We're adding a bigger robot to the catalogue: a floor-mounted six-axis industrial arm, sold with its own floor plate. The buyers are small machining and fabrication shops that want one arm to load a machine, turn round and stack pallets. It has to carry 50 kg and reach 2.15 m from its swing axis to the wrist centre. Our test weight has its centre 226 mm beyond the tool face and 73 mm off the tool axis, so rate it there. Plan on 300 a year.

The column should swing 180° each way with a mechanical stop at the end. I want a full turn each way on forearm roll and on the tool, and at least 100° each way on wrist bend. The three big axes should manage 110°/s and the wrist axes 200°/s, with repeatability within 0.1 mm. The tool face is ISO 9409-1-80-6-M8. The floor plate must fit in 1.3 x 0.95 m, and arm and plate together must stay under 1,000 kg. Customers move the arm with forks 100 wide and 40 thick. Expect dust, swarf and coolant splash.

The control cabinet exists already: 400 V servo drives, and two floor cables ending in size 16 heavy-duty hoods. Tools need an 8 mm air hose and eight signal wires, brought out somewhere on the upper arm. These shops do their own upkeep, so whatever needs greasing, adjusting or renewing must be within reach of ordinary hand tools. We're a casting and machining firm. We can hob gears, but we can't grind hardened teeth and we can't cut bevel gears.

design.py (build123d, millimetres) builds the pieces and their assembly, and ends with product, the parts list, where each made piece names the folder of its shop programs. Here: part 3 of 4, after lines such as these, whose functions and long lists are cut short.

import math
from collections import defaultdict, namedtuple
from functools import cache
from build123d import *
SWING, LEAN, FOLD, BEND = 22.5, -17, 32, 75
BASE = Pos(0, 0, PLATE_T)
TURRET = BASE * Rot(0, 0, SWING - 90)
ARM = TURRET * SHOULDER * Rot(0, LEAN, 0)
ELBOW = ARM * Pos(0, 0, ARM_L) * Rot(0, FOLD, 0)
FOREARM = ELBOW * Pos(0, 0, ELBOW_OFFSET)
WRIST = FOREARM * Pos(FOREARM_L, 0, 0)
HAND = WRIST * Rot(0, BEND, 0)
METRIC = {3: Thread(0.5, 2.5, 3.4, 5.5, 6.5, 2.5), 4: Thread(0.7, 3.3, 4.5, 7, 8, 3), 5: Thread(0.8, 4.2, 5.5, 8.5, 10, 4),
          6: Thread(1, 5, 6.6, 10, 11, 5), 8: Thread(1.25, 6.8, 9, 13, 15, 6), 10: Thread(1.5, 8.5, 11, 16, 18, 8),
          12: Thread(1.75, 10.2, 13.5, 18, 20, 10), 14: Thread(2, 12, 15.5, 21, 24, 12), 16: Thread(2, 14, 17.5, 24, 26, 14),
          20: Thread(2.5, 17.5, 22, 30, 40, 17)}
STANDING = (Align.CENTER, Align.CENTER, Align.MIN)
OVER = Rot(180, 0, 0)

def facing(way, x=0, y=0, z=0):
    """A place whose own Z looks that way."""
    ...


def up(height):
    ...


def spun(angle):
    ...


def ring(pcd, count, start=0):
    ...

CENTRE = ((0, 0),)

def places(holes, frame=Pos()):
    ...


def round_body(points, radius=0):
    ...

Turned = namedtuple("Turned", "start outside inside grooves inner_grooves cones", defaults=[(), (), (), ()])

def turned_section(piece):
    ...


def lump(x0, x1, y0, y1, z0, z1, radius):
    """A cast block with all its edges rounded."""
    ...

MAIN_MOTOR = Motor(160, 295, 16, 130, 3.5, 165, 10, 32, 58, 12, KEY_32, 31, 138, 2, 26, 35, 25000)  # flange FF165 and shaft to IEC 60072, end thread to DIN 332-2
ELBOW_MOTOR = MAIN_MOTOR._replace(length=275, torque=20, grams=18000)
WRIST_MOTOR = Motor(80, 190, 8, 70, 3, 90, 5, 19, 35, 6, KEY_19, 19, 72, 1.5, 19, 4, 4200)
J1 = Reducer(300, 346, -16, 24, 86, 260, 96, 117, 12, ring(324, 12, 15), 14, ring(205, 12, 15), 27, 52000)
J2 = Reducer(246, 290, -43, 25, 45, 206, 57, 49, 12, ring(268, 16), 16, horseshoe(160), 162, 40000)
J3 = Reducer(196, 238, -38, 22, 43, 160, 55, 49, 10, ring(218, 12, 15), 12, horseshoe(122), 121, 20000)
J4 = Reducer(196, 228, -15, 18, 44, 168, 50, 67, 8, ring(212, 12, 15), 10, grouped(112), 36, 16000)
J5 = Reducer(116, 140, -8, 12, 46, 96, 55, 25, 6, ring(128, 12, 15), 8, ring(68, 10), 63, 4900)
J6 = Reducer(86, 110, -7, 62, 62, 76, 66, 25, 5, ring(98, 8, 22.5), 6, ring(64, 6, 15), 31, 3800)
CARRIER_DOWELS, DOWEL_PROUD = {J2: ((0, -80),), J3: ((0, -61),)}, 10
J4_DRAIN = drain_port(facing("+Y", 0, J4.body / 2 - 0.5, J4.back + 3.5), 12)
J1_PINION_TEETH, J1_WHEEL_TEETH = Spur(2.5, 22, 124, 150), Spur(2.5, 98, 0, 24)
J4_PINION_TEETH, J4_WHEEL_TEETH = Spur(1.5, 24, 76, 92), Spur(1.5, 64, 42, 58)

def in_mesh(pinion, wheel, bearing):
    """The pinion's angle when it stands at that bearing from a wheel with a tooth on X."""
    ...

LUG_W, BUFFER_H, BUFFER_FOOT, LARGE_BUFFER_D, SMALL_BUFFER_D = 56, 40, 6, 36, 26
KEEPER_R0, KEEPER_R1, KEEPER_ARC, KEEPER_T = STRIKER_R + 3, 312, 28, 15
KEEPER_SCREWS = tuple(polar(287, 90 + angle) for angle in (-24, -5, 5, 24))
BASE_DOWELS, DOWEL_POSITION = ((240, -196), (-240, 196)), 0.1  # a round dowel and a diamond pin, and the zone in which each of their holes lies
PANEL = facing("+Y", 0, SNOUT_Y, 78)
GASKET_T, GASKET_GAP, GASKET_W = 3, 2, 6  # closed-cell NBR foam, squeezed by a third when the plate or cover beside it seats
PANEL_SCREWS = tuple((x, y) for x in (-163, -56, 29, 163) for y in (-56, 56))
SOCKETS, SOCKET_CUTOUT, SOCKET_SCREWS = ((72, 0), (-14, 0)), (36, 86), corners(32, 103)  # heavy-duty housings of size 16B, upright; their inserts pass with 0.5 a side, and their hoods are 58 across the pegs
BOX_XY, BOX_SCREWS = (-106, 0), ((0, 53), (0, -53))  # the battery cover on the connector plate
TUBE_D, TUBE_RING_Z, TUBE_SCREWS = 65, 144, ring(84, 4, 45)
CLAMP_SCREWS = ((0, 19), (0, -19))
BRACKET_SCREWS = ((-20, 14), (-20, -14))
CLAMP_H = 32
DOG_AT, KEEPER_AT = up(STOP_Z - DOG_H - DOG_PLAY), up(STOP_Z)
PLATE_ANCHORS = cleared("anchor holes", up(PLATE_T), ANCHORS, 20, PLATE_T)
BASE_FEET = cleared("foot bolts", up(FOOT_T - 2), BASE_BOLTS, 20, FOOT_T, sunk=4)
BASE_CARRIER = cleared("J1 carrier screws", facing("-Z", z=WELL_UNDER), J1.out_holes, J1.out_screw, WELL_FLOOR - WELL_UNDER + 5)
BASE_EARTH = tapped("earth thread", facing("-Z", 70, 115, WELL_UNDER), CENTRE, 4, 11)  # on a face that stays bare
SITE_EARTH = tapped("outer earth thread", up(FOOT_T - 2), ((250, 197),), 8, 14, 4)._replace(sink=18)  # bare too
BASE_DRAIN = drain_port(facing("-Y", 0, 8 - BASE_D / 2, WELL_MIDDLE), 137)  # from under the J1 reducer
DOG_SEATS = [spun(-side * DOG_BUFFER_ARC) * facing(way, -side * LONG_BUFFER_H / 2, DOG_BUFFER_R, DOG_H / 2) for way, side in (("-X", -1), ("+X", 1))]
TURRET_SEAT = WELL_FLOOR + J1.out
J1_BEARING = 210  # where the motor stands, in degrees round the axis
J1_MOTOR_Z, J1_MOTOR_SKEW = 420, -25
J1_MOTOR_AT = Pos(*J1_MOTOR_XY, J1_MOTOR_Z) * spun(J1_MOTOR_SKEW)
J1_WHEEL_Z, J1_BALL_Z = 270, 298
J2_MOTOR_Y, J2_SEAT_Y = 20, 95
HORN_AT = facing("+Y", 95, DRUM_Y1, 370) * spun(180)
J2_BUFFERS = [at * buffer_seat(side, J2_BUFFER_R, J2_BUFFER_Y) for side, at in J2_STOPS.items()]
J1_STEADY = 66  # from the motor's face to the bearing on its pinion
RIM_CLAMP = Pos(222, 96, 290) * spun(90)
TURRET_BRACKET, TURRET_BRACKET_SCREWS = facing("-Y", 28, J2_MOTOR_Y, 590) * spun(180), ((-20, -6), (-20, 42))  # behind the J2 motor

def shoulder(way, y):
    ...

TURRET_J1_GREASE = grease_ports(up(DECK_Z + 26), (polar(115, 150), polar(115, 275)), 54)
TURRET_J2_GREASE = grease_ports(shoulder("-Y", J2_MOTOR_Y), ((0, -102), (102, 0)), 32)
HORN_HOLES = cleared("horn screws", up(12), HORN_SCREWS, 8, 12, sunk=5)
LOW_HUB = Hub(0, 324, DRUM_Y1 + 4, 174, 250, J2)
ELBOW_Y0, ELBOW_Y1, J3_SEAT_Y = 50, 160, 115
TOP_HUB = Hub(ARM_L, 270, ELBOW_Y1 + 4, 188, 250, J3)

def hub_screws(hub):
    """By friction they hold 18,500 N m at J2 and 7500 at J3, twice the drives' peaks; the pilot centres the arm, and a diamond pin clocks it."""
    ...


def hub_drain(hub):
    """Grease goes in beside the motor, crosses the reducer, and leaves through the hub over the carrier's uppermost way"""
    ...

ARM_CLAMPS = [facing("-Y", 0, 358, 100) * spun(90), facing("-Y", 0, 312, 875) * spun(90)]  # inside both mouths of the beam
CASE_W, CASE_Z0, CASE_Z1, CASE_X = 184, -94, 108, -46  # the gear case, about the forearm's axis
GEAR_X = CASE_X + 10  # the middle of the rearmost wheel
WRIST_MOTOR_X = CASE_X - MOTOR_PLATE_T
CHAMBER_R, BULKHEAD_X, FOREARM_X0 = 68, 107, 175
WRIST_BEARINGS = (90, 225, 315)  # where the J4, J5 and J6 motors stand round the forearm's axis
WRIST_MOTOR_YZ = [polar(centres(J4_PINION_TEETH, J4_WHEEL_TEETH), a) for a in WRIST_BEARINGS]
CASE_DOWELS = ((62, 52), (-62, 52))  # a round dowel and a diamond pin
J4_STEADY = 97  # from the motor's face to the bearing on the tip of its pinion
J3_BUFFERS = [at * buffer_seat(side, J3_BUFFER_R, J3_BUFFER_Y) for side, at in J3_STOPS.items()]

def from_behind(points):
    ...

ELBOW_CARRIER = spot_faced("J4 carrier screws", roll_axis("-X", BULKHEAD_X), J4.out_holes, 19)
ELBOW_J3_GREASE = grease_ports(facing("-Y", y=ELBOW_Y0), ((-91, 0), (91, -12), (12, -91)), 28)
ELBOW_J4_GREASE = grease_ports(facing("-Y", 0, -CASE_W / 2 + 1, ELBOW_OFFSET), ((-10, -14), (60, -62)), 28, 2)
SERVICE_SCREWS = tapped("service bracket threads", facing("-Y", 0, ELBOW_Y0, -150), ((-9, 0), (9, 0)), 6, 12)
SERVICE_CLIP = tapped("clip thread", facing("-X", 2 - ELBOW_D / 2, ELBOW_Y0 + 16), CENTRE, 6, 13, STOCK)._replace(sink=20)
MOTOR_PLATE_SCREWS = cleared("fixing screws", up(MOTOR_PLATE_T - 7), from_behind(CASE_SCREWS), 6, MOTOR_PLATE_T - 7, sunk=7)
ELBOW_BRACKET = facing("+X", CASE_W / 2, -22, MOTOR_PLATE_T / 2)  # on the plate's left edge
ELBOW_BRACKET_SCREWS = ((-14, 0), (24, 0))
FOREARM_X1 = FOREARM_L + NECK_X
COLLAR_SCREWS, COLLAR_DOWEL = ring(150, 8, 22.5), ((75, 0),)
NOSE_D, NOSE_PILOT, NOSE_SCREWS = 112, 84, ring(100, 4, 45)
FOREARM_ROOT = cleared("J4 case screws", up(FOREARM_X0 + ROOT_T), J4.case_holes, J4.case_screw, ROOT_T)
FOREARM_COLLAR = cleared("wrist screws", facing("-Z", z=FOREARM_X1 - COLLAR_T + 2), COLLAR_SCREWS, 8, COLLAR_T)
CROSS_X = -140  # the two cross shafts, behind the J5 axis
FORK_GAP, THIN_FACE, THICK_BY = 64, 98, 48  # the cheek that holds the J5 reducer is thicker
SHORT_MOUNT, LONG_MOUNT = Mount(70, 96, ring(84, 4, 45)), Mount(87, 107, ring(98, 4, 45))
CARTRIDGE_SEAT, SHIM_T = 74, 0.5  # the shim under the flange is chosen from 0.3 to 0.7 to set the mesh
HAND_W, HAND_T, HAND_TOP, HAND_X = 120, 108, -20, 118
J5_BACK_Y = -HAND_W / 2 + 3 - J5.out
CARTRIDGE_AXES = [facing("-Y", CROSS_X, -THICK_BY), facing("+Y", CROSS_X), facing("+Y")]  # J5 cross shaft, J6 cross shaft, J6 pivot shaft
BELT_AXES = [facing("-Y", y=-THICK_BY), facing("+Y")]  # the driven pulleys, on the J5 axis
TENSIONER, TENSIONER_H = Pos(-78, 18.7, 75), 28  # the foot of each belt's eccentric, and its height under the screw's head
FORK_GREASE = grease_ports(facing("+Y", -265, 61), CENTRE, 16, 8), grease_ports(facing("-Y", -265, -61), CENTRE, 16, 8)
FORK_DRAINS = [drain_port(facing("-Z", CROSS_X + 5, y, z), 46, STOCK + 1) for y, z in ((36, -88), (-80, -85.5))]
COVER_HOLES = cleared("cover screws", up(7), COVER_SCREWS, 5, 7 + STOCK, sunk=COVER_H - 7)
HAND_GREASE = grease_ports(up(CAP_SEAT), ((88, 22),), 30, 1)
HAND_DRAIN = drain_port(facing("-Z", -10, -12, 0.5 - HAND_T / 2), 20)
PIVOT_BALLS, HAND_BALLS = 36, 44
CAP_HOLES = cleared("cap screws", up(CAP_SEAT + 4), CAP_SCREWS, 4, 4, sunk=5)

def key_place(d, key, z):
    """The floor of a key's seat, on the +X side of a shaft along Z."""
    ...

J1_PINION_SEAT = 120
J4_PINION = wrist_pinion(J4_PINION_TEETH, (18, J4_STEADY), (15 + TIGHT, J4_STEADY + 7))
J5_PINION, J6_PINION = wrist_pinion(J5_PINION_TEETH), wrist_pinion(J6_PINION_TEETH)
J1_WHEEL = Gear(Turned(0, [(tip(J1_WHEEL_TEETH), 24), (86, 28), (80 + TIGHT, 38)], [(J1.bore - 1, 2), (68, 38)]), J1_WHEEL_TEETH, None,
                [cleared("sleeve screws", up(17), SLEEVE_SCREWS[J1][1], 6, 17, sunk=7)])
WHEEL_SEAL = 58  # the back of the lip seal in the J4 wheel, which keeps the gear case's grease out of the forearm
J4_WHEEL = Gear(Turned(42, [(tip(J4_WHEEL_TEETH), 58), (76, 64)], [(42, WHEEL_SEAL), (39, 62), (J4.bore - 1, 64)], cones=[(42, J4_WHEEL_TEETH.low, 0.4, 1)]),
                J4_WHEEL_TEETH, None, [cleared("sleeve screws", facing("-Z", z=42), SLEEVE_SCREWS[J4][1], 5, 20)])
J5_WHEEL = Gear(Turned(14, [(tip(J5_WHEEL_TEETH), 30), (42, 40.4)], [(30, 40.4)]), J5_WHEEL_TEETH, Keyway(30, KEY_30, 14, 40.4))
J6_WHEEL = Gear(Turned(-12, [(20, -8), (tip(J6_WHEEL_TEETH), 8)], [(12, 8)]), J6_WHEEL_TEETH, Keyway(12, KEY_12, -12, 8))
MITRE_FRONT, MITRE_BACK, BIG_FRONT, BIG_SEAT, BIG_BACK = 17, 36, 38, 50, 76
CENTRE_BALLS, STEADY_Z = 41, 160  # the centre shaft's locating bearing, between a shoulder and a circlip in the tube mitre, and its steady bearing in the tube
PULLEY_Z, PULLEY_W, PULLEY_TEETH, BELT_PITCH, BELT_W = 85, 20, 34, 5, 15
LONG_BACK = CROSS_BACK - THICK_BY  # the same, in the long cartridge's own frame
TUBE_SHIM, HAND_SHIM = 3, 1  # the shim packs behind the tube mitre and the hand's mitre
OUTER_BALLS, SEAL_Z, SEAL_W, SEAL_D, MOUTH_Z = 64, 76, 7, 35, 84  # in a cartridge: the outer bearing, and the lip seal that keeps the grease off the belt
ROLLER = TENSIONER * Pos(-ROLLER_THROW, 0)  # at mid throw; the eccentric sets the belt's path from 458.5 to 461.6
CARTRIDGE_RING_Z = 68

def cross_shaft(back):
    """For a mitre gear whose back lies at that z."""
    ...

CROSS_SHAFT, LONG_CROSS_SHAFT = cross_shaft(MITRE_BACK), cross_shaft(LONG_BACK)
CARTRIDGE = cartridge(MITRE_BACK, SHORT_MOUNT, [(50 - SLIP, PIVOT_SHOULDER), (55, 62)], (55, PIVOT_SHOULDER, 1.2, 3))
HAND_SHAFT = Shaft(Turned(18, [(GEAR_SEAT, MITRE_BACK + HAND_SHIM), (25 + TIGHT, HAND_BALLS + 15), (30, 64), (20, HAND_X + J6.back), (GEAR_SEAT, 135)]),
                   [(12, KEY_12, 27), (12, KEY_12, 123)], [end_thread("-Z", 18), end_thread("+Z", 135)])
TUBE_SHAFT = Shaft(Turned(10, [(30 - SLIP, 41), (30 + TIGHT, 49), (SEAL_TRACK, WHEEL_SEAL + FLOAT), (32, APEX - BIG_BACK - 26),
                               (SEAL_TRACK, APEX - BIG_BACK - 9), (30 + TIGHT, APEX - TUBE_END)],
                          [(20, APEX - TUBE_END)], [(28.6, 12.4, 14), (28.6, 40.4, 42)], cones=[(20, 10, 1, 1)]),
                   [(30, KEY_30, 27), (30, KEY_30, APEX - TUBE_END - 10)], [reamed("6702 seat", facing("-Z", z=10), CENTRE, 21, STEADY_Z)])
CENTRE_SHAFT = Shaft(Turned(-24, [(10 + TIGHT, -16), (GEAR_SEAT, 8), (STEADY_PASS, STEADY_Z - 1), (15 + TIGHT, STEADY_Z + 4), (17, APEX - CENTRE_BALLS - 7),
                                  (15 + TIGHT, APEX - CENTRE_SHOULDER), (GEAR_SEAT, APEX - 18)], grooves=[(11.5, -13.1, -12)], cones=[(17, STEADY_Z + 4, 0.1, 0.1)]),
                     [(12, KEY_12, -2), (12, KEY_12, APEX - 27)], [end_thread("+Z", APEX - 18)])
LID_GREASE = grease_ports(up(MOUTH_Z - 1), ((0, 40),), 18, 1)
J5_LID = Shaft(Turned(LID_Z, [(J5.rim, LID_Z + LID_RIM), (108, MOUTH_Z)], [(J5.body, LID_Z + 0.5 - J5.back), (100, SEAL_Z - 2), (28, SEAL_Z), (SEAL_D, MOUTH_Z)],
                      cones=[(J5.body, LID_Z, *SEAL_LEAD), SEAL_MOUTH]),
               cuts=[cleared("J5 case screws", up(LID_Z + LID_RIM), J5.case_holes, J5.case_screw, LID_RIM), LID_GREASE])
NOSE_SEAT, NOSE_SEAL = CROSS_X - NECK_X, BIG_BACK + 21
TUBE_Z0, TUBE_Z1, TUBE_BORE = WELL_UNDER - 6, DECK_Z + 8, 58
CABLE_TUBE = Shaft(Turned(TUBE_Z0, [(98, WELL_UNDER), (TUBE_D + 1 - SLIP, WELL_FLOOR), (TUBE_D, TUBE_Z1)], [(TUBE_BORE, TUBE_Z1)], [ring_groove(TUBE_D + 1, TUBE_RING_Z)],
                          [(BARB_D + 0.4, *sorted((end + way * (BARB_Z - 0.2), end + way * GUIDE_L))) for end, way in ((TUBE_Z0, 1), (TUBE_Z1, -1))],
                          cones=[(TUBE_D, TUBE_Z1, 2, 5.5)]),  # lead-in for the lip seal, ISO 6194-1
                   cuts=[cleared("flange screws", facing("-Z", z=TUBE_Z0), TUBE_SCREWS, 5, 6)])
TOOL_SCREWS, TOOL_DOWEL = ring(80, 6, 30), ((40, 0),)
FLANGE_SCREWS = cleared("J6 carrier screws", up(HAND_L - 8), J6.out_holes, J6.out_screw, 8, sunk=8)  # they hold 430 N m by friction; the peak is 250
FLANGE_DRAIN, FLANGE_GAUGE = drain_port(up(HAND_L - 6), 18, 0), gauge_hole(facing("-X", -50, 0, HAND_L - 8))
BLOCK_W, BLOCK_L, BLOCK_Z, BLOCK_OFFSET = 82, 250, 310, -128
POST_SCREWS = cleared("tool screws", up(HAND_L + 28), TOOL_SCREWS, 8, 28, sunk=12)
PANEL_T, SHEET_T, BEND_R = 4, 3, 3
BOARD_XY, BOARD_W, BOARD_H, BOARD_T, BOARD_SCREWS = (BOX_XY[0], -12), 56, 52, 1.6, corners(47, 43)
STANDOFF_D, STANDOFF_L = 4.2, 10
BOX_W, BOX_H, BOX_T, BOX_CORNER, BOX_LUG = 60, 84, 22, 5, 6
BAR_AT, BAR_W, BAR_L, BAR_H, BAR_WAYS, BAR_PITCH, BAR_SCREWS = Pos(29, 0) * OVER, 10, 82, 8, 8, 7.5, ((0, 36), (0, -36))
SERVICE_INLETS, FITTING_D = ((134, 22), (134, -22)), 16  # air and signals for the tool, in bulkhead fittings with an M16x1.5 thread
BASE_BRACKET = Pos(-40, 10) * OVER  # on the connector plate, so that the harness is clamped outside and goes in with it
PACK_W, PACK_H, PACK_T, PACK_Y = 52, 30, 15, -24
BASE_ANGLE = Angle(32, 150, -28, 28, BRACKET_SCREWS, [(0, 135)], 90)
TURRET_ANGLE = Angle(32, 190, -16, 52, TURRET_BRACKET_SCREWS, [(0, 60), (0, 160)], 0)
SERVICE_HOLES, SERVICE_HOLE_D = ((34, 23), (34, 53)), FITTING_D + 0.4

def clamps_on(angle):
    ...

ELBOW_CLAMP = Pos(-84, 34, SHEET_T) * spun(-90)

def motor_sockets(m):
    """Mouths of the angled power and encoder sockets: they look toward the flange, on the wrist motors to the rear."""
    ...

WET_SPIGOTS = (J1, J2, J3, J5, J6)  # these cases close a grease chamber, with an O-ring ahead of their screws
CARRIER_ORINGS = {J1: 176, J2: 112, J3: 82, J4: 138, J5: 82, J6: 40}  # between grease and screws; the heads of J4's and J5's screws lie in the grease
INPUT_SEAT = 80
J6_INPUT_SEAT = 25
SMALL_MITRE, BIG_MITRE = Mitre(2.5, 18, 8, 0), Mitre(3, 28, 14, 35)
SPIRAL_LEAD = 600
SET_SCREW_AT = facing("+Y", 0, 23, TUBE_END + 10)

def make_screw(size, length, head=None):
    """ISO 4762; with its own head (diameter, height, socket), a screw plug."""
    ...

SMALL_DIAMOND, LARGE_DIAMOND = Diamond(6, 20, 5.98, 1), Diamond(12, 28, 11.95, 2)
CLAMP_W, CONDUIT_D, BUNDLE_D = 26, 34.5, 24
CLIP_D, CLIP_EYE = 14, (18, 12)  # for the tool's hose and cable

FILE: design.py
def make_clamp(bore):
    """Its hinged cap opens for the cable; drawn shut, as one piece"""
    with BuildPart() as clamp:
        with BuildSketch(Plane.YZ):
            Rectangle(52, CLAMP_H, align=(Align.CENTER, Align.MIN))
            with Locations((0, CLAMP_H)):
                Circle(26)
                Circle(bore / 2, mode=Mode.SUBTRACT)
        extrude(amount=CLAMP_W / 2, both=True)
        with Locations(*CLAMP_SCREWS):
            Hole(3, 12)
    return clamp.part


def make_service_clip():
    with BuildPart() as clip:
        with BuildSketch(Plane.XZ):
            Polygon((-7, 0), (7, 0), (7, 2.5), (CLIP_EYE[0], 2.5), (CLIP_EYE[0], 6), (-7, 6), align=None)
            with Locations(CLIP_EYE):
                Circle(CLIP_D / 2 + 2.5)
                Circle(CLIP_D / 2, mode=Mode.SUBTRACT)
        extrude(amount=6.5, both=True)
        Hole(METRIC[6].clear / 2)
    return clip.part


def make_cable_boot():
    """Its bead snaps under the head of the upper cable guide, and its lip closes round the harness's sleeve, which turns in it"""
    return round_body([(66, -3), (72, -3), (72, 14), (BUNDLE_D + 3, 24), (BUNDLE_D + 3, 28), (BUNDLE_D, 28), (BUNDLE_D, 22.5), (68, 12.5), (68, 0), (66, 0)])


UNION_BACK, SOCKET_BACK, FITTING_AF = 22, 14, 19


def bulkhead_fitting(back, front, *steps):
    """Its hexagon bears on z = 0; steps are the (diameter, up to z) of its bore."""
    with BuildPart() as fitting:
        with BuildSketch():
            RegularPolygon(FITTING_AF / 2, 6, major_radius=False)
            Circle(5.5, mode=Mode.SUBTRACT)
        extrude(amount=4)
        revolve(turned_section(Turned(-back, [(FITTING_D, 1), front], steps)), Axis.Z)
    return fitting.part


def make_air_union():
    return bulkhead_fitting(UNION_BACK, (14, 16), (4, -2), (8, 16))


def make_signal_socket():
    return bulkhead_fitting(SOCKET_BACK, (12, 14), (0, 7), (9, 14))


def make_fitting_nut():
    with BuildPart() as nut:
        with BuildSketch():
            RegularPolygon(FITTING_AF / 2, 6, major_radius=False)
        extrude(amount=4)
        Hole(FITTING_D / 2)
    return nut.part


def make_socket_housing():
    with BuildPart() as housing:
        with BuildSketch():
            RectangleRounded(43, 113, 4)
            with Locations(*SOCKET_SCREWS):
                Circle(METRIC[4].clear / 2, mode=Mode.SUBTRACT)
        extrude(amount=5)
        add(lump(-21, 21, -46.5, 46.5, 1, 29, 3))
        for side in (-1, 1):
            add(lump(-27, 27, side * 34 - 6, side * 34 + 6, 12, 26, 1.5))
        Box(35, 79, 80, mode=Mode.SUBTRACT)
    return housing.part


def make_socket_insert():
    """The frame with its modules, drawn as one block with even contacts"""
    with BuildPart() as insert:
        add(lump(-17.5, 17.5, -39.5, 39.5, -6, 27, 0))
        with Locations(up(27)), GridLocations(6.5, 6.5, 4, 10):
            Hole(1.6, 10)
    return insert.part


def make_anchor_nut():
    with BuildPart() as nut:
        with BuildSketch():
            RegularPolygon(15, 6, major_radius=False)
        extrude(amount=18)
        Hole(10)
    return nut.part


def make_oring(bore, cord):
    with BuildPart() as oring:
        Torus((bore + cord) / 2, cord / 2)
    return oring.part

def make_earth_bar():
    """One way for each wire; the small clamping screws aren't drawn"""
    with BuildPart() as bar:
        Box(BAR_W, BAR_L, BAR_H, align=STANDING)
        with Locations(*BAR_SCREWS):
            Hole(METRIC[4].clear / 2)
        with Locations(up(BAR_H)), GridLocations(0, BAR_PITCH, 1, BAR_WAYS):
            Hole(2.2, BAR_H - 1)
    return bar.part


def make_reflector():
    with BuildPart() as target:
        Cylinder(13, 24, align=STANDING)
        with Locations(up(36)):
            Sphere(19)
        with Locations(facing("+Y", 0, 4, 36)):
            Cone(0, 14, 15, align=STANDING, mode=Mode.SUBTRACT)
    return target.part


# ---------------------------------------------------------------- where every copy sits, and how it gets there
COPIES = defaultdict(list)  # piece: [(body, place), ...]
SCREWS = {}  # piece: (size, length)
JOINS = []


def fit(piece, body, *at):
    """Enters copies of a piece on a body and gives their names."""
    first = len(COPIES[piece])
    COPIES[piece] += [(body, place) for place in at]
    return [f"{piece}-{first + k + 1}" for k in range(len(at))]


def place_of(copy):
    piece, _, number = copy.rpartition("-")
    return COPIES[piece][int(number) - 1][1]


def point(frame, x=0, y=0, z=0):
    return [round(v, 3) for v in (frame * Pos(x, y, z)).position]


def way(frame, x=0, y=0, z=1):
    return [round(v, 6) for v in ((frame * Pos(x, y, z)).position - frame.position).normalized()]


def put(copies, travel, frame=None):
    """A step: the copies come along their own Z (or the frame's), from the other side if the travel is negative."""
    return {"put": copies, "from": way(frame or place_of(copies[0]), z=travel), "travel": abs(travel)}


def led(copies, frame, *moves):
    """A step with several straight moves, given in that frame from the copy's place outward."""
    return {"put": copies, "path": [[round(v, 3) for v in (frame * Pos(*move)).position - frame.position] for move in moves]}


def pressed(copies, into, travel, how="press"):
    JOINS.extend([copy, into, how] for copy in copies)
    return put(copies, travel)


def built(name, steps, travel, frame):
    """A group that is built on the bench and then brought in."""
    return [{"group": name, "steps": steps}, put(["@" + name], travel, frame)]


def screwed(piece, size, length, body, frame, points=CENTRE):
    SCREWS[piece] = (size, length)
    return put(fit(piece, body, *[frame * Pos(x, y) for x, y in points]), length + 10)


def through(piece, size, length, body, frame, holes):
    return screwed(piece, size, length, body, frame * holes.at, holes.points)


def keyed(body, frame, d, key, z, along=0):
    """A key, dropped into its seat; inside a housing it is first brought along the shaft."""
    copy = fit(f"Key {key.w}x{key.length}", body, frame * key_place(d, key, z))
    return led(copy, frame, (key.sunk + 0.5, 0, 0), (0, 0, along)) if along else put(copy, 10)


def bearing(number, at, shaft, housing, travel):
    """Both rings. Shaft and housing are (body, the copy that the ring is pressed to); with None the ring is a sliding fit."""
    rings = fit(f"{number} inner ring", shaft[0], at) + fit(f"{number} outer ring", housing[0], at)
    JOINS.extend([copy, seat, "press"] for copy, (_, seat) in zip(rings, (shaft, housing)) if seat)
    return put(rings, travel)


def clocked(pin, body, frame, spot, centre=(0, 0)):
    """A diamond pin, its lands square to the line from the pilot or dowel that centres the joint."""
    return fit(f"Diamond pin {pin.d}x{pin.length}", body, frame * Pos(*spot) * spun(math.degrees(math.atan2(spot[1] - centre[1], spot[0] - centre[0]))))


def dowelled(pin, body, frame, spots):
    """A round dowel and a diamond pin of the same size, both half sunk."""
    (first, second), foot = spots, frame * up(-pin.length / 2)
    return fit(f"Dowel {pin.d}x{pin.length}", body, foot * Pos(*first)) + clocked(pin, body, foot, second, first)


def end_screw(body, at):
    return [put(fit("End washer", body, at), 10), screwed("End screw", 4, 10, body, at * up(1.5))]


def plugged(body, frame, *ports):
    return [put(fit("Grease plug", body, *places(holes, frame)), 20) for holes in ports]


def drained(body, frame, port):
    return put(fit("Drain plug", body, *places(port, frame)), 20)


def buffered(piece, body, frame, seats):
    return [step for at in seats for step in (put(fit(piece, body, frame * at), 20), screwed("Buffer screw", 8, 20, body, frame * at * up(BUFFER_FOOT)))]


def motor(kind, m, at, body, rotor, angle=0):
    """A motor with its key and O-ring."""
    unit = [fit(f"{kind} motor {part}", on, place)[0] for part, on, place in
            (("stator", body, at), ("brake", body, at), ("encoder", body, at), ("rotor", rotor, at * spun(angle)))]
    return [put(unit, -80), keyed(rotor, at * spun(angle), m.shaft, m.key, m.key_z),
            put(fit(f"O-ring {m.oring}", body, at * up(-0.4 * m.cord)), 70)]


def motor_screws(m, at, body):
    piece, length = ("Wrist motor screw", 20) if m is WRIST_MOTOR else ("Main motor screw", 30)
    return screwed(piece, m.screw, length, body, at * up(-m.flange) * OVER, ring(m.pcd, 4, 45))


def reducer(name, r, at, case, carrier, driver, input_at, turn=0):
    """A reducer with its O-rings; the carrier stands turned against the case."""
    unit = fit(f"{name} reducer case", case, at) + fit(f"{name} reducer carrier", carrier, at * spun(turn)) + fit(f"{name} reducer input", driver, input_at)
    steps = [put(unit, 100), put(fit(f"O-ring {CARRIER_ORINGS[r]}", carrier, at * up(r.out - 0.8)), 80)]
    if r in WET_SPIGOTS:
        steps.append(put(fit(f"O-ring {r.body - 4}", case, at * up(r.back / 2)), -80))
    for spot in CARRIER_DOWELS.get(r, ()):
        steps.append(pressed(clocked(LARGE_DIAMOND, carrier, at * spun(turn) * up(r.out + DOWEL_PROUD - LARGE_DIAMOND.length), spot), unit[1], 30))
    return steps


def clamped(clamp, body, at, wall, slid=0):
    """A cable clamp, screwed from behind through a wall; inside the arm it is slid in along its bore."""
    piece, length = ("Bracket screw", 12) if wall == SHEET_T else ("Clamp screw", 30)
    return [put(fit(clamp, body, at), slid or 30, at * facing("+X") if slid else at),
            screwed(piece, 6, length, body, at * OVER * up(wall), CLAMP_SCREWS)]


def bracket(piece, body, at, clamps, screws, screw=("Bracket screw", 6, 12)):
    steps = [put(fit(piece, body, at), 10), *[step for clamp, seat in clamps for step in clamped(clamp, body, at * seat, SHEET_T)]]
    return [*built(piece.lower(), steps, 30, at), screwed(*screw, body, at * up(SHEET_T), screws)]


def service_fittings(body, seats, wall):
    """The air union and the signal socket, each with its nut behind the wall."""
    return [step for piece, at in zip(("Air union", "Signal socket"), seats)
            for step in (put(fit(piece, body, at), 30), put(fit("Fitting nut", body, at * OVER * up(wall)), 25))]


EARTH_AT = BASE * BASE_EARTH.at * spun(180)  # the wire leaves along Y
EARTH_LUG, EARTH_WASHER = 1, 0.8
WASHER_T = 1.6


# J1: the carrier stands on the base, and the case turns with the turret.
J1_AT = TURRET * facing("-Z", z=TURRET_SEAT)
J1_DRIVE = TURRET * J1_MOTOR_AT * OVER * spun(90)
J1_PINION_ANGLE = J1_MOTOR_SKEW - 90 - in_mesh(J1_PINION_TEETH, J1_WHEEL_TEETH, J1_BEARING)


def swing_steps():
    wheel = TURRET * up(J1_WHEEL_Z)
    gearing = [*reducer("J1", J1, J1_AT, "turret", "base", "J1 input", J1_AT, SWING - 90),
               put(fit("J1 centre gear", "J1 input", wheel), 20), through("Centre gear screw", 6, 25, "J1 input", wheel, J1_WHEEL.cuts[0]),
               bearing("6816", TURRET * up(J1_BALL_Z), ("J1 input", "J1 centre gear-1"), ("turret", None), 20)]
    tube = [put(fit("Cable tube", "base", BASE), 10), put(fit("O-ring 62", "base", BASE * up(TUBE_RING_Z)), 200),
            pressed(fit("Cable guide", "base", BASE * facing("-Z", z=TUBE_Z0)), "Cable tube-1", 30, "snap")]
    dog = [put(fit("Stop dog", "stop dog", BASE * DOG_AT), 10), *buffered("Long buffer", "stop dog", BASE * DOG_AT, DOG_SEATS)]
    turret = [put(fit("Turret", "turret", TURRET), 10), *clamped("Conduit clamp", "turret", TURRET * RIM_CLAMP, 20, 80), *buffered("Large buffer", "turret", TURRET, J2_BUFFERS),
              pressed(fit("J1 lip seal", "turret", TURRET * facing("-Z", z=J1_BALL_Z + 22)), "Turret-1", 100),
              *built("J1 gearing", gearing, 90, J1_AT), screwed("J1 case screw", 12, 45, "turret", J1_AT * up(J1.flange), J1.case_holes)]
    column = [put(fit("Base", "base", BASE), 10), drained("base", BASE, BASE_DRAIN), *built("dog", dog, 60, BASE), put(fit("Dog keeper", "base", BASE * KEEPER_AT), 60),
              screwed("Keeper screw", 12, 35, "base", BASE * KEEPER_AT * up(KEEPER_T), KEEPER_SCREWS),
              *built("turret", turret, 110, BASE), through("J1 carrier screw", 14, 45, "base", BASE, BASE_CARRIER),
              *built("cable tube", tube, -340, BASE), through("Cable tube screw", 5, 16, "base", BASE, CABLE_TUBE.cuts[0]),
              pressed(fit("Cable guide", "base", BASE * up(TUBE_Z1)), "Cable tube-1", 30, "snap"),
              pressed(fit("Cable boot", "base", BASE * up(TUBE_Z1)), "Cable guide-2", 30, "snap"),
              put(fit("Earth washer", "base", EARTH_AT * up(EARTH_LUG)), 10), screwed("Base earth screw", 4, 10, "base", EARTH_AT * up(EARTH_LUG + EARTH_WASHER)),
              put(fit("Washer M8", "base", *places(SITE_EARTH, BASE)), 10), through("Site earth screw", 8, 12, "base", BASE * up(WASHER_T), SITE_EARTH)]
    pinion = [put(fit("J1 pinion", "J1 rotor", J1_DRIVE * spun(J1_PINION_ANGLE)), 10),
              bearing("6910", J1_DRIVE * up(J1_STEADY), ("J1 rotor", "J1 pinion-1"), ("turret", None), -110)]
    drive = [*motor("Main", MAIN_MOTOR, J1_DRIVE, "turret", "J1 rotor", J1_PINION_ANGLE),
             *built("J1 spindle", pinion, 60, J1_DRIVE), screwed("J1 pinion screw", MAIN_MOTOR.end_screw, 80, "J1 rotor", J1_DRIVE * up(J1_PINION_SEAT))]
    anchors = places(PLATE_ANCHORS)
    return [put(fit("Floor plate", "base", Pos()), 10), put(fit("Anchor stud", "base", *[at * up(26) for at in anchors]), 60),
            put(fit("Washer M20", "base", *anchors), 40), put(fit("Anchor nut", "base", *[at * up(3) for at in anchors]), 40),
            pressed(dowelled(LARGE_DIAMOND, "base", BASE, BASE_DOWELS), "Floor plate-1", 20),
            *built("column", column, 40, BASE), put(fit("Washer M20", "base", *places(BASE_FEET, BASE)), 20),
            through("Foot bolt", 20, 55, "base", BASE * up(3), BASE_FEET),
            *plugged("turret", TURRET, TURRET_J1_GREASE, TURRET_J2_GREASE),
            *built("J1 drive", drive, -400, J1_DRIVE), motor_screws(MAIN_MOTOR, J1_DRIVE, "turret"),
            *bracket("Turret bracket", "turret", TURRET * TURRET_BRACKET, zip(("Bundle clamp", "Conduit clamp"), clamps_on(TURRET_ANGLE)), TURRET_BRACKET_SCREWS)]


def coaxial_drive(name, r, kind, m, at, drive, case, carrier, length, turn):
    """J2 and J3: the reducer goes in from one side, and the motor from the other."""
    rotor = f"{name} rotor"
    # The input gear is screwed to the motor on the bench, and goes in and out with it; it is listed with its reducer, as sold
    return [*built(f"{name} gearing", reducer(name, r, at, case, carrier, rotor, drive, turn), 130, at),
            screwed(f"{name} case screw", r.case_screw, length, case, at * up(r.flange), r.case_holes),
            *built(f"{name} drive", motor(kind, m, drive, case, rotor), -150, drive), motor_screws(m, drive, case),
            screwed("Input gear screw", m.end_screw, 40, rotor, drive * up(INPUT_SEAT))]


def shoulder_steps():
    at = TURRET * shoulder("+Y", J2_SEAT_Y)
    steps = coaxial_drive("J2", J2, "Main", MAIN_MOTOR, at, TURRET * shoulder("+Y", J2_MOTOR_Y) * spun(180), "turret", "lower arm", 45, LEAN)
    arm = [put(fit("Lower arm", "lower arm", ARM), 10), *[drained("lower arm", ARM, hub_drain(hub)) for hub in (LOW_HUB, TOP_HUB)],
           *clamped("Conduit clamp", "lower arm", ARM * ARM_CLAMPS[0], 20, -60), *clamped("Conduit clamp", "lower arm", ARM * ARM_CLAMPS[1], 20, 60)]
    return [*steps, *built("lower arm", arm, 45, at), through("J2 carrier screw", 16, 50, "lower arm", ARM, hub_screws(LOW_HUB)),
            put(fit("Cable horn", "turret", TURRET * HORN_AT), 30), through("Horn screw", 8, 25, "turret", TURRET * HORN_AT, HORN_HOLES)]


ROLL = FOREARM * facing("+X")  # Z along the forearm, from J3
GEARS = ROLL * up(GEAR_X)
MOTOR_PLATE_AT = FOREARM * facing("-X", CASE_X)
NOSE_AT = WRIST * facing("-X", CROSS_X)
SPINDLE = HAND * facing("+X")  # Z along J6, from the wrist centre


def elbow_steps():
    at, roll = ELBOW * facing("+Y", y=J3_SEAT_Y), FOREARM * facing("-X", FOREARM_X0)
    ear = ELBOW * SERVICE_SCREWS.at * Pos(50, 0, SHEET_T) * OVER
    outlet = [put(fit("Service bracket", "elbow", ear), 10), *service_fittings("elbow", [ear * facing("+X", 0, *spot) for spot in SERVICE_HOLES], SHEET_T)]
    housing = [put(fit("Elbow housing", "elbow", ELBOW), 10), *plugged("elbow", ELBOW, ELBOW_J3_GREASE, ELBOW_J4_GREASE), *buffered("Small buffer", "elbow", ELBOW, J3_BUFFERS),
               *coaxial_drive("J3", J3, "Elbow", ELBOW_MOTOR, at, ELBOW * facing("+Y", y=ELBOW_Y0) * spun(180), "elbow", "lower arm", 40, 180 - FOLD),
               *built("J4 gearing", [*reducer("J4", J4, roll, "forearm", "elbow", "J4 input", roll), drained("forearm", roll, J4_DRAIN)], -130, roll),
               put(fit("Washer M10", "elbow", *places(ELBOW_CARRIER, ELBOW)), 160),
               through("J4 carrier screw", J4.out_screw, 35, "elbow", ELBOW * Pos(-WASHER_T, 0), ELBOW_CARRIER),
               put(fit("J4 wheel", "J4 input", GEARS), -100), through("J4 wheel screw", 5, 30, "J4 input", GEARS, J4_WHEEL.cuts[0]),
               put(fit("Service clip", "elbow", ELBOW * SERVICE_CLIP.at), 20), through("Clip screw", 6, 16, "elbow", ELBOW * Pos(-6, 0), SERVICE_CLIP),
               *built("service outlet", outlet, -90, ear),
               screwed("Bracket screw", 6, 12, "elbow", ELBOW * SERVICE_SCREWS.at * up(SHEET_T), SERVICE_SCREWS.points)]
    return [*built("elbow", housing, -60, at), through("J3 carrier screw", 12, 40, "lower arm", ARM, hub_screws(TOP_HUB))]


def forearm_steps():
    mitre = [put(fit("Tube mitre", "tube shaft", NOSE_AT), 10),
             bearing("6902", NOSE_AT * up(CENTRE_BALLS), ("centre shaft", "Centre shaft-1"), ("tube shaft", "Tube mitre-1"), -20),
             pressed(fit("Bore circlip 28", "tube shaft", NOSE_AT * up(CENTRE_BALLS - 1.25)), "Tube mitre-1", -20, "snap")]
    centre = [put(fit("Centre shaft", "centre shaft", GEARS), 10), bearing("6702", GEARS * up(STEADY_Z), ("centre shaft", "Centre shaft-1"), ("tube shaft", None), -200)]
    JOINS.append(["Tube mitre-1", "Tube shaft-1", "press"])
    shafts = [put(fit("Shaft nose", "forearm", NOSE_AT), 10), pressed(fit("Nose lip seal", "forearm", NOSE_AT * up(NOSE_SEAL) * OVER), "Shaft nose-1", 40),
              bearing("6906", NOSE_AT * up(BIG_BACK), ("tube shaft", "Tube shaft-1"), ("forearm", None), -30),
              pressed(fit("Bore circlip 47", "forearm", NOSE_AT * up(BIG_BACK - 1.75)), "Shaft nose-1", -20, "snap"),
              put(fit("Tube shaft", "tube shaft", GEARS), -200), put(fit("Tube shim pack", "tube shaft", NOSE_AT * up(BIG_BACK - TUBE_SHIM)), -30),
              keyed("tube shaft", GEARS, *TUBE_SHAFT.keys[1], 30), *built("tube mitre", mitre, -50, NOSE_AT), put(fit("Set screw", "tube shaft", NOSE_AT * SET_SCREW_AT), 20),
              *built("centre spindle", centre, -930, GEARS), put(fit("Shim pack", "centre shaft", NOSE_AT * up(MITRE_BACK)), -30),
              keyed("centre shaft", GEARS, *CENTRE_SHAFT.keys[1]), pressed(fit("Small mitre", "centre shaft", NOSE_AT), "Centre shaft-1", -30),
              *end_screw("centre shaft", NOSE_AT * up(MITRE_FRONT) * OVER)]
    steps = [put(fit("Forearm", "forearm", ROLL), 40), through("J4 case screw", 8, 45, "forearm", ROLL, FOREARM_ROOT),
             *built("wrist shafts", shafts, 780, ROLL), screwed("Nose screw", 5, 20, "forearm", NOSE_AT * up(NOSE_SEAT - 10) * OVER, NOSE_SCREWS),
             pressed(fit("Nose lip seal", "J4 input", GEARS * up(WHEEL_SEAL) * OVER), "J4 wheel-1", 90),
             bearing("6806", GEARS * up(J4_WHEEL_TEETH.low), ("tube shaft", "Tube shaft-1"), ("J4 input", None), -70),
             pressed(fit("Shaft circlip 30", "tube shaft", GEARS * up(40.45)), "Tube shaft-1", -60, "snap"), keyed("tube shaft", GEARS, *TUBE_SHAFT.keys[0], -70),
             put(fit("J5 wheel", "tube shaft", GEARS), -70), pressed(fit("Shaft circlip 30", "tube shaft", GEARS * up(12.45)), "Tube shaft-1", -40, "snap"),
             keyed("centre shaft", GEARS, *CENTRE_SHAFT.keys[0], -40), pressed(fit("J6 wheel", "centre shaft", GEARS), "Centre shaft-1", -40),
             pressed(fit("Shaft circlip 12", "centre shaft", GEARS * up(J6_WHEEL.blank.start - 1.05)), "Centre shaft-1", -20, "snap"),
             bearing("6000", GEARS * up(CENTRE_SHAFT.blank.start), ("centre shaft", "Centre shaft-1"), ("elbow", None), -20),
             pressed(dowelled(SMALL_DIAMOND, "elbow", MOTOR_PLATE_AT, from_behind(CASE_DOWELS)), "Elbow housing-1", 20),
             put(fit("Motor plate", "elbow", MOTOR_PLATE_AT), 30), through("Motor plate screw", 6, 30, "elbow", MOTOR_PLATE_AT, MOTOR_PLATE_SCREWS),
             *bracket("Elbow bracket", "elbow", MOTOR_PLATE_AT * ELBOW_BRACKET, [("Conduit clamp", ELBOW_CLAMP)], ELBOW_BRACKET_SCREWS)]
    pairs = (("J4", J4_PINION, J4_WHEEL, 0, 80), ("J5", J5_PINION, J5_WHEEL, 270, 40), ("J6", J6_PINION, J6_WHEEL, 90, 20))
    for (name, pinion, wheel, sockets, length), yz, bearing_angle in zip(pairs, WRIST_MOTOR_YZ, WRIST_BEARINGS):
        at, rotor = FOREARM * facing("+X", WRIST_MOTOR_X, *yz) * spun(sockets), f"{name} rotor"
        angle = in_mesh(pinion.teeth, wheel.teeth, bearing_angle) - sockets
        drive = [*motor("Wrist", WRIST_MOTOR, at, "elbow", rotor, angle), put(fit(f"{name} pinion", rotor, at * spun(angle)), 40)]
        if pinion is J4_PINION:
            drive[-1:] = built("J4 spindle", [drive[-1], bearing("6902", at * up(J4_STEADY), (rotor, "J4 pinion-1"), ("elbow", None), 20)], 40, at)
        drive.append(screwed(f"{name} pinion screw", WRIST_MOTOR.end_screw, length, rotor, at * up(pinion.blank.outside[-1][1])))
        steps += [*built(f"{name} drive", drive, -120, at), motor_screws(WRIST_MOTOR, at, "elbow")]
    return steps


def cartridge_steps(body, at, turn, long=False):
    """A cartridge with its shaft, seals, gear and shim, turned so that the gear meshes."""
    name, shaft_name, gear, mount, back = (("Long cartridge", "Long cross shaft", "Cross mitre", LONG_MOUNT, LONG_BACK) if long else
                                           ("Cartridge", "Cross shaft", "Small mitre", SHORT_MOUNT, MITRE_BACK))
    housing, spin = fit(name, "forearm", at), at * spun(turn)
    shaft = fit(shaft_name, body, spin)
    spindle = [put(shaft, 10), *[bearing("6002", at * up(z), (body, *shaft), ("forearm", None), travel) for z, travel in ((back + 2, -40), (OUTER_BALLS, 50))]]
    steps = [put(housing, 10), *built(f"{body} spindle", spindle, 100, at), pressed(fit("Bore circlip 32", "forearm", at * up(OUTER_BALLS + 9.05)), *housing, 40, "snap"),
             belt_side_seal(at, *housing), put(fit(f"{name} shim", "forearm", at * up(CARTRIDGE_SEAT - SHIM_T)), -90),
             put(fit(f"O-ring {mount.d - 4}", "forearm", at * up(CARTRIDGE_RING_Z)), -90), *[keyed(body, spin, *key) for key in cross_shaft(back).keys],
             pressed(fit(gear, body, spin * up(-THICK_BY * long)), *shaft, -30), *end_screw(body, at * up(back - MITRE_BACK + MITRE_FRONT) * OVER)]
    group, way_in = built(f"{body} cartridge", steps, 120, at)
    if long:  # the spiral teeth turn into mesh over the last 10 mm
        way_in = {**led(way_in["put"], at, (0, 0, 10), (0, 0, 110)), "lead": SPIRAL_LEAD, "at": point(at)}
    return [group, way_in, screwed("Cartridge screw", 5, 16, "forearm", at * CARTRIDGE.cuts[0].at, mount.screws)]


def belt_side_seal(at, housing):
    return pressed(fit("Cross lip seal", "forearm", at * up(SEAL_Z + SEAL_W) * OVER), housing, -40)


def pulley_steps(body, spin, flange_out):
    outer = spin * up(PULLEY_Z + PULLEY_W)
    shaft = {"J5 cross shaft": "Long cross shaft-1", "J5 input": "J5 reducer input-1", "J6 cross shaft": "Cross shaft-1", "J6 pivot shaft": "Cross shaft-2"}[body]
    at, travel = (outer * OVER, -30) if flange_out else (spin * up(PULLEY_Z), 30)
    return [pressed(fit("Pulley", body, at), shaft, travel), *end_screw(body, outer)]


def tensioner_steps(name, axis):
    unit = fit("Tensioner eccentric", "forearm", axis * TENSIONER) + fit("Tensioner roller", f"{name} roller", axis * ROLLER)
    return [put(unit, 40), screwed("Tensioner screw", 8, 40, "forearm", axis * TENSIONER * up(TENSIONER_H))]


def wrist_steps():
    bend, twist, j5_input = WRIST * facing("+Y", y=J5_BACK_Y), SPINDLE * up(HAND_X), WRIST * BELT_AXES[0]
    j5_cross, j6_cross, pivot = (WRIST * axis for axis in CARTRIDGE_AXES)
    big, small = 180 / BIG_MITRE.teeth, 180 / SMALL_MITRE.teeth
    spindle = [put(fit("Hand shaft", "J6 input", SPINDLE), 10), bearing("6205", SPINDLE * up(HAND_BALLS), ("J6 input", "Hand shaft-1"), ("hand", None), -50),
               put(fit("Hand shim pack", "J6 input", SPINDLE * up(MITRE_BACK)), -30), *[keyed("J6 input", SPINDLE, *key) for key in HAND_SHAFT.keys],
               pressed(fit("Small mitre", "J6 input", SPINDLE), "Hand shaft-1", -30), *end_screw("J6 input", SPINDLE * up(MITRE_FRONT) * OVER)]
    JOINS.append(["Hand shaft-1", "J6 reducer input-1", "press"])
    gearing = [*reducer("J6", J6, twist, "hand", "flange", "J6 input", twist), *built("hand spindle", spindle, -40, SPINDLE),
               screwed("Hand shaft screw", 4, 16, "J6 input", twist * up(J6_INPUT_SEAT))]
    hand = [put(fit("Tilting body", "hand", HAND), 10), *built("J6 gearing", gearing, 130, twist),
            screwed("J6 case screw", 5, 65, "hand", twist * up(J6.flange - 6), J6.case_holes),
            bearing("6910", pivot * up(PIVOT_BALLS), ("forearm", None), ("hand", "Tilting body-1"), 30),
            pressed(fit("J5 lip seal", "hand", pivot * up(HAND_W / 2 - 1) * OVER), "Tilting body-1", -20), *plugged("hand", HAND, HAND_GREASE),
            drained("hand", HAND, HAND_DRAIN), put(fit("Wrist cap", "hand", HAND), 60), through("Cap screw", 4, 10, "hand", HAND, CAP_HOLES)]
    fork = [put(fit("Wrist fork", "forearm", WRIST), 10), *built("hand", hand, 200, WRIST * facing("+X")),
            *built("J5 gearing", reducer("J5", J5, bend, "forearm", "hand", "J5 input", j5_input, BEND), -110, bend),
            screwed("J5 carrier screw", 8, 65, "hand", HAND * facing("-Y", y=J5_BACK_Y + J5.back + 9), J5.out_holes),  # they hold 1220 N m by friction; the peak is 670
            put(fit("J5 lid", "forearm", j5_input), 50), through("J5 case screw", 6, 40, "forearm", j5_input, J5_LID.cuts[0]), belt_side_seal(j5_input, "J5 lid-1"),
            *plugged("forearm", j5_input, LID_GREASE), keyed("J5 input", j5_input, *CROSS_SHAFT.keys[1])]
    # The cartridges go in one at a time, with the fork on the forearm; each is shimmed until its pulley shows the backlash and its gear the contact pattern.
    trains = [*cartridge_steps("J5 cross shaft", j5_cross, big, long=True), *cartridge_steps("J6 cross shaft", j6_cross, small),
              *cartridge_steps("J6 pivot shaft", pivot, BEND + small)]
    for name, driver, driver_at, driven, axis, turn in (("J5", "J5 cross shaft", j5_cross * spun(big), "J5 input", j5_input, 0),
                                                        ("J6", "J6 cross shaft", j6_cross * spun(small), "J6 pivot shaft", pivot, BEND + small)):
        trains += [*pulley_steps(driver, driver_at, False), put(fit("Belt", "forearm", axis * up(PULLEY_Z + (PULLEY_W - BELT_W) / 2)), 30),
                   *pulley_steps(driven, axis * spun(turn), True), *tensioner_steps(name, axis),
                   put(fit("Wrist cover", "forearm", axis * up(THIN_FACE)), 30), through("Cover screw", 5, 16, "forearm", axis * up(THIN_FACE), COVER_HOLES)]
    collar = through("Wrist screw", 8, 35, "forearm", ROLL, FOREARM_COLLAR)
    return [pressed(fit("Dowel 6x20", "forearm", ROLL * Pos(*COLLAR_DOWEL[0], FOREARM_X1 - 10)), "Forearm-1", 20),
            *built("wrist", fork + plugged("forearm", WRIST, *FORK_GREASE) + [drained("forearm", WRIST, port) for port in FORK_DRAINS], 220, ROLL),
            *[led([screw], ROLL, (0, 0, -38), (x, y, 0)) for screw, (x, y) in zip(collar["put"], from_behind(COLLAR_SCREWS))],
            *trains, put(fit("Tool flange", "flange", SPINDLE), 20), through("Flange screw", 6, 16, "flange", SPINDLE, FLANGE_SCREWS), drained("flange", SPINDLE, FLANGE_DRAIN)]


def weight_steps():
    bolts = through("Tool screw", 8, 40, "flange", SPINDLE, POST_SCREWS)
    return [put(fit("Test weight", "flange", SPINDLE), 30), *[led([screw], SPINDLE, (0, 0, 54), (5 * x, 5 * y, 0)) for screw, (x, y) in zip(bolts["put"], TOOL_SCREWS)],
            pressed(fit("Reflector", "flange", SPINDLE * facing("-Z", BLOCK_OFFSET, 0, BLOCK_Z)), "Test weight-1", 20, "magnet")]


PANEL_AT = BASE * PANEL
BOARD_AT = PANEL_AT * Pos(*BOARD_XY, PANEL_T - STANDOFF_L) * OVER

BOX_AT = PANEL_AT * Pos(*BOX_XY, PANEL_T)


def panel_steps():
    sockets = [PANEL_AT * Pos(x, y, PANEL_T) for x, y in SOCKETS]
    panel = [put(fit("Connector plate", "base", PANEL_AT), 10),
             pressed(fit("Standoff", "base", *[BOARD_AT * Pos(x, y, -STANDOFF_L) for x, y in BOARD_SCREWS]), "Connector plate-1", -20),
             put(fit("Battery board", "base", BOARD_AT), 20), screwed("Board screw", 3, 6, "base", BOARD_AT * up(BOARD_T), BOARD_SCREWS),
             put(fit("Earth bar", "base", PANEL_AT * BAR_AT), 20), screwed("Earth bar screw", 4, 12, "base", PANEL_AT * BAR_AT * up(BAR_H), BAR_SCREWS),
             *bracket("Base bracket", "base", PANEL_AT * BASE_BRACKET, [("Bundle clamp", *clamps_on(BASE_ANGLE))], BRACKET_SCREWS, ("Base bracket screw", 6, 8)),
             *[put(fit("Socket housing", "base", at) + fit("Socket insert", "base", at), 20) for at in sockets],
             *[screwed("Socket screw", 4, 10, "base", at * up(5), SOCKET_SCREWS) for at in sockets],
             *service_fittings("base", [PANEL_AT * Pos(x, y, PANEL_T) for x, y in SERVICE_INLETS], PANEL_T)]
    return [put(fit("Panel gasket", "base", PANEL_AT * up(-GASKET_GAP)), 20), *built("panel", panel, 170, PANEL_AT),
            screwed("Panel screw", 5, 12, "base", PANEL_AT * up(PANEL_T), PANEL_SCREWS),
            put(fit("Battery", "base", BOX_AT * Pos(0, PACK_Y)), 20), put(fit("Battery gasket", "base", BOX_AT), 20), put(fit("Battery cover", "base", BOX_AT), 30),
            screwed("Battery cover screw", 4, 10, "base", BOX_AT * up(BOX_LUG), BOX_SCREWS)]


ORDER = swing_steps() + shoulder_steps() + elbow_steps() + forearm_steps() + wrist_steps() + panel_steps() + weight_steps()

# ---------------------------------------------------------------- wiring
# The controller stands in a cabinet of its own; its stop circuit opens the drives' contactor and drops the brakes.
# Socket X1: U, V and W from six 400 V servo drives (J1 13 A, J2 17 A, on 40 A contacts; J3 10 A and J4 to J6 3.5 A, on 16 A contacts), and six 24 V brake outputs of 1 A.
# Earth: X1's leading PE contact feeds the earth bar, and this the base and each motor; the base has an outer terminal too.
# Socket X2: 5 V 0.15 A, an RS-485 pair and the screen of each encoder, which also reports its motor's winding temperature. The cabinet earths the screens.
# For the tool: an 8 mm air hose (10 bar) and a screened cable of eight cores (24 V, 1 A each, fed and fused by the cabinet's I/O) run from the connector plate
# to the service bracket under the elbow, between bulkhead unions and M12 sockets.
# Battery board: 3.6 V behind a 0.25 A fuse and a diode that bars charging, 0.1 mA for each encoder, on the third pair inside its screen.
# Every wire and jacket in the bundle is insulated for 600 V. The harness is drawn in from the elbow with its contacts crimped on;
# they click into the sockets' modules while the connector plate is outside the base.
WIRED = [("Main motor brake-1", MAIN_MOTOR, 2.5, 13), ("Main motor brake-2", MAIN_MOTOR, 4, 17), ("Elbow motor brake-1", ELBOW_MOTOR, 1.5, 10),
         *[(f"Wrist motor brake-{k}", WRIST_MOTOR, 0.75, 3.5) for k in (1, 2, 3)]]
POWER_PINS = {"U": 1, "V": 2, "W": 6, "brake+": 4, "brake-": 5}  # servo plugs of 5 + PE; the third place is the leading earth contact
CONDUIT = "grey conduit 26"


def wire_end(on, by, at, **more):
    return {"on": on, "by": by, "at": point(at), "out": way(at), "row": way(at, 1, 0, 0), **more}


def held(clamp):
    return {"by": clamp, "at": point(place_of(clamp), z=CLAMP_H), "along": way(place_of(clamp), 1, 0, 0)}


def breakout(frame, at, along):
    return {"at": point(frame, *at), "along": way(frame, *along)}


def run(start, length, frame, points, end, cover="sleeve"):
    return {"via": [start, length, *[point(frame, *p) for p in points], end], **({"cover": cover} if cover else {})}


def bar_end(first, count):
    """So many ways of the earth bar."""
    at = place_of("Earth bar-1") * Pos(0, (first + (count - BAR_WAYS) / 2) * BAR_PITCH, BAR_H) * spun(90)
    return wire_end("Earth bar-1", "ferrule", at, pitch=BAR_PITCH)


def arm_harness():
    ends = {f"x{k}": wire_end(f"Socket housing-{k}", "heavy-duty 40", place_of(f"Socket insert-{k}") * up(-6) * OVER * spun(90), drawn=f"Socket insert-{k}", amps=amps,
                              keyed="coding pins") for k, amps in ((1, 40), (2, 10))}
    ends.update(bat={"board": "Battery board-1", "ref": "J2"}, bar=bar_end(1, 7), jackets={"by": "strip", **breakout(BASE, (-16, 250, 72), (0, 1, 0))})
    wires, cables = [["PE", "x1.PE", "bar.1", "4 mm2 green-yellow"]], []
    for k, (unit, m, mm2, amps) in enumerate(WIRED):
        axis, plug = f"J{k + 1}", "M17" if m is WRIST_MOTOR else "M23"
        for end, pins, socket in zip(("power", "encoder"), (6, 12), motor_sockets(m)):
            ends[f"{axis} {end}"] = wire_end(unit, f"{plug} {pins}", place_of(unit) * socket, keyed="coded inserts")
        cores = [("U", mm2, "red", amps), ("V", mm2, "white", amps), ("W", mm2, "black", amps), ("brake+", 0.5, "brown", 1), ("brake-", 0.5, "blue", 1)]
        wires += [[f"{axis} {net}", f"x1.{5 * k + pin}", f"{axis} power.{POWER_PINS[net]}", f"{size} mm2 PTFE flex 600 V {colour}", load]
                  for pin, (net, size, colour, load) in enumerate(cores, 1)]
        wires.append(["PE", f"bar.{k + 2}", f"{axis} power.PE", f"{mm2} mm2 PTFE flex 600 V green-yellow"])
        signals = [(f"{axis} {net}", f"x2.{5 * k + pin}", colour, load) for pin, (net, colour, load) in
                   enumerate((("+5V", "red", 0.15), ("0V", "black", 0.15), ("D+", "blue", 0.01), ("D-", "white", 0.01), ("screen", "green", 0)), 1)]
        signals[4:4] = [(f"BAT{k + 1}", f"bat.{2 * k + 1}", "orange", 0.001), ("GND", f"bat.{2 * k + 2}", "grey", 0.001)]
        wires += [[net, source, f"jackets.{7 * k + pin}", f"AWG26 PTFE 600 V {colour}", load] for pin, (net, source, colour, load) in enumerate(signals, 1)]
        cables.append({"kind": "3x2x0.14 twisted-pair screened robot cable with drain wire, 600 V", "d": 5, "from": "jackets", "to": f"{axis} encoder",
                       "cores": [[net, str(7 * k + pin), str(pin), colour, load] for pin, (net, _, colour, load) in enumerate(signals, 1)]})
    for k, side in ((1, "out"), (2, "in")):
        ends[f"air {side}"] = wire_end(f"Air union-{k}", "fitting", place_of(f"Air union-{k}") * OVER * up(UNION_BACK))
        ends[f"signals {side}"] = wire_end(f"Signal socket-{k}", "M12 8", place_of(f"Signal socket-{k}") * OVER * up(SOCKET_BACK), drawn=f"Signal socket-{k}", fitted_in_place=True)
    colours = ("white", "brown", "green", "yellow", "grey", "pink", "blue", "red")
    cables += [{"kind": "PU hose 8x5", "d": 8, "from": "air in", "to": "air out"},
               {"kind": "8x0.14 screened robot cable, 600 V", "d": 5.6, "from": "signals in", "to": "signals out",
                "cores": [[f"tool {pin}", str(pin), str(pin), colour, 1] for pin, colour in enumerate(colours, 1)]}]
    holds = {"base": held("Bundle clamp-2"), "riser": held("Bundle clamp-1"), "turret": held("Conduit clamp-2"), "rim": held("Conduit clamp-1"),
             "arm foot": held("Conduit clamp-3"), "arm head": held("Conduit clamp-4"), "elbow": held("Conduit clamp-5"),
             "power": breakout(BASE, (25, 255, 70), (0.6, 1, 0)), "wrist motors": breakout(FOREARM, (-305, 127, 80), (-1, 0, -0.2)),
             "drum": {"by": "Service clip-1", **breakout(place_of("Service clip-1"), (CLIP_EYE[0], 0, CLIP_EYE[1]), (0, 1, 0))}}
    runs = [run("base", 75, BASE, [], "power"), run("power", 95, BASE, [], "x1", None), run("power", 67, BASE, [], "bar", None),
            run("base", 56, BASE, [], "jackets", None), run("jackets", 85, BASE, [], "x2", None), run("jackets", 145, BASE, [(-40, 270, 112)], "bat", "twisted"),
            run("base", 205, BASE, [(65, 250, 46)], "air in", None), run("base", 215, BASE, [(65, 250, 100)], "signals in", None),
            # Through J1 the wires lie loose and greased in a closed PUR sleeve. 500 mm of the run stand along the axis:
            # 360 degrees a metre, where the cables bear 360 to 400 and the wires 1100; the hose is sheared by 2.5%.
            run("base", 785, BASE, [(-6, 110, 42), (-2, 40, 46), (0, 0, 110), (0, 0, 365), (-24, -7, 470)], "riser"),
            run("riser", 180, TURRET, [(-4, -90, 650)], "turret"),
            *[run("riser", length, TURRET, [(-20, -85, 648), (-42, -140, 600), (-55, -185, 510), (-105, -205, 465), (x, y, 520)], f"J1 {end}")
              for end, length, x, y in (("power", 505, -150, -176), ("encoder", 530, -186, -162))],
            *[run("riser", length, TURRET, [(22, -42, 645), (x, y, z)], f"J2 {end}") for end, length, x, y, z in (("power", 185, 50, -80, 610), ("encoder", 225, 58, -60, 590))],
            run("turret", 510, TURRET, [(8, -132, 490), (60, -108, 425), (120, -76, 385), (170, -42, 356), (215, 20, 333)], "rim", CONDUIT),
            run("rim", 770, TURRET, [(225, 193, 290), (228, 282, 262), (225, 371, 282), (215, 402, 335), (195, 375, 430), (170, 326, 520)], "arm foot", CONDUIT),
            run("arm foot", 790, ARM, [(0, 312, 480)], "arm head", CONDUIT),
            run("arm head", 850, ELBOW, [(5, 320, 40), (0, 370, 170), (5, 335, 265), (15, 270, 308), (0, 175, 305)], "elbow", CONDUIT),
            *[run("elbow", 510, ELBOW, [(-180, 115, 255), (-190, 105, 130), (-160, 60, z + 30), (-104, -10, z)], f"J3 {end}") for end, z in (("power", 20), ("encoder", -20))],
            run("elbow", 375, ELBOW, [(-170, 135, 255), (-180, 120, 140)], "drum"),
            *[run("drum", length, ELBOW, [(-125, y, -115), (-55, y, -176)], end, None) for end, length, y in (("air out", 295, 76), ("signals out", 305, 96))],
            run("elbow", 219, FOREARM, [], "wrist motors"),
            *[run("wrist motors", length, FOREARM, [(x, (127 + y) / 2, (70 + z) / 2)], f"{axis} {end}") for axis, end, length, x, y, z in (
                ("J4", "power", 140, -355, 53, 80), ("J4", "encoder", 155, -360, 53, 52), ("J6", "power", 195, -373, 32, 7), ("J6", "encoder", 165, -360, 61, 7))],
            *[run("wrist motors", length, FOREARM, [(-377, 90, 30), (-377, y, -68)], f"J5 {end}") for end, length, y in (("power", 305, 0), ("encoder", 335, -24))]]
    return {"name": "Arm", "after": "Tool flange-1", "ends": ends, "holds": holds, "runs": runs, "wires": wires, "cables": cables}


def earth_harness():
    """It is screwed to the base while this is open below, and stays there when the arm's harness is changed."""
    ends = {"base": wire_end("Base earth screw-1", "ring M4", EARTH_AT * facing("+Y"), row=way(EARTH_AT)), "bar": bar_end(0, 1)}
    return {"name": "Base earth", "after": "Base earth screw-1", "ends": ends,
            "runs": [run("base", 380, BASE, [(100, 170, 100), (115, 190, 40), (55, 230, 22), (29, 280, 45)], "bar", None)],
            "wires": [["PE", "base.1", "bar.1", "4 mm2 green-yellow"]]}


def battery_harness():
    pack = wire_end("Battery-1", "lead", place_of("Battery-1") * facing("+Y", 0, PACK_H / 2, PACK_T / 2))
    return {"name": "Battery", "after": "Battery-1", "ends": {"pack": pack, "board": {"board": "Battery board-1", "ref": "J1"}},
            "runs": [run("pack", 80, BOX_AT, [(10, 6, 9), (12, 26, 11), (-4, 28, 13), (-2, 12, 14)], "board", None)],
            "wires": [["VBAT", "pack.1", "board.1", "AWG24 red", 0.001], ["GND", "pack.2", "board.2", "AWG24 black", 0.001]]}


HARNESSES = [earth_harness(), arm_harness(), battery_harness()]


def placed(piece, shape):
    return [place * shape for body, place in COPIES[piece]]


def screws(piece):
    return placed(piece, make_screw(*SCREWS[piece]))


# ---------------------------------------------------------------- parts list, joints and drives
ORANGE, BLACK = "#d9861c paint", "#1d1e20 paint"
# The A356 castings are heat-treated to T6 before they are machined
IRON, CAST_ALLOY, ALLOY, TOUGH_STEEL, STEEL = "ductile iron", "aluminium A356", "aluminium 6061-T6", "alloy steel 42CrMo4", "mild steel S235"


def made(material, finish, *names, **more):
    return {name: {"folder": name.lower().replace(" ", "_"), "material": material, "finish": finish, **more} for name in names}


def thread(size, at, depth, points=CENTRE, male=False, pitch=None):
    return [{"male": male, "d": size, "pitch": pitch or METRIC[size].pitch, "from": point(at, x, y), "to": point(at, x, y, -depth)} for x, y in points]


def motor_pieces(kind, m, rating):
    name = f"AC servo motor {rating}, {m.torque} N m at standstill, with shaft seal, 24 V brake of {m.torque} N m and 17-bit absolute encoder"
    shares = {"stator": 0.58, "rotor": 0.24, "brake": 0.15, "encoder": 0.03}
    pieces = {f"{kind} motor {part}": {"bought": name, "finish": BLACK, "grams": round(m.grams * share)} for part, share in shares.items()}
    pieces[f"{kind} motor rotor"].update(finish="steel", threads=thread(m.end_screw, up(m.shaft_l), 2.5 * m.end_screw))
    return pieces


def reducer_pieces(joint, r, rating, tilting, bearings="angular-contact ball", **extra):
    name = (f"cycloidal reducer size {r.rim} with {bearings} main bearings and lip seal, {r.ratio}:1, {rating} N m and five times that for a moment, "
            f"tilting moment {tilting} N m and twice that for a moment")
    extra.setdefault("carrier", {"threads": thread(r.out_screw, up(r.out), 2 * r.out_screw, r.out_holes)})
    return {f"{joint} reducer {part}": {"bought": name, "finish": "steel", "grams": round(r.grams * share), **extra.get(part, {})}
            for part, share in {"case": 0.37, "carrier": 0.59, "input": 0.04}.items()}


def rubber(name, material="rubber FKM"):
    return {"bought": name, "material": material, "finish": "black rubber"}


SCREW_FINISH = {"J4 case screw": ORANGE, "Base earth screw": "zinc steel", "Site earth screw": "zinc steel", "Earth bar screw": "zinc steel"}
PIECES = {
    **made(STEEL, "#55504a paint", "Floor plate"), **made(IRON, BLACK, "Base"), **made(IRON, ORANGE, "Turret", "Lower arm", "Tilting body"),
    **made(CAST_ALLOY, ORANGE, "Elbow housing", "Forearm", "Wrist fork", "Wrist cover", "Cable horn"), **made(ALLOY, ORANGE, "Motor plate"),
    **made(ALLOY, "aluminium", "Shaft nose", "J5 lid"), **made("PA12", "black plastic", "Wrist cap", "Battery cover"),
    **made(TOUGH_STEEL, "steel", "J1 pinion", "J1 centre gear", "J4 pinion", "J4 wheel", "J5 pinion", "J5 wheel", "J6 pinion", "J6 wheel"),
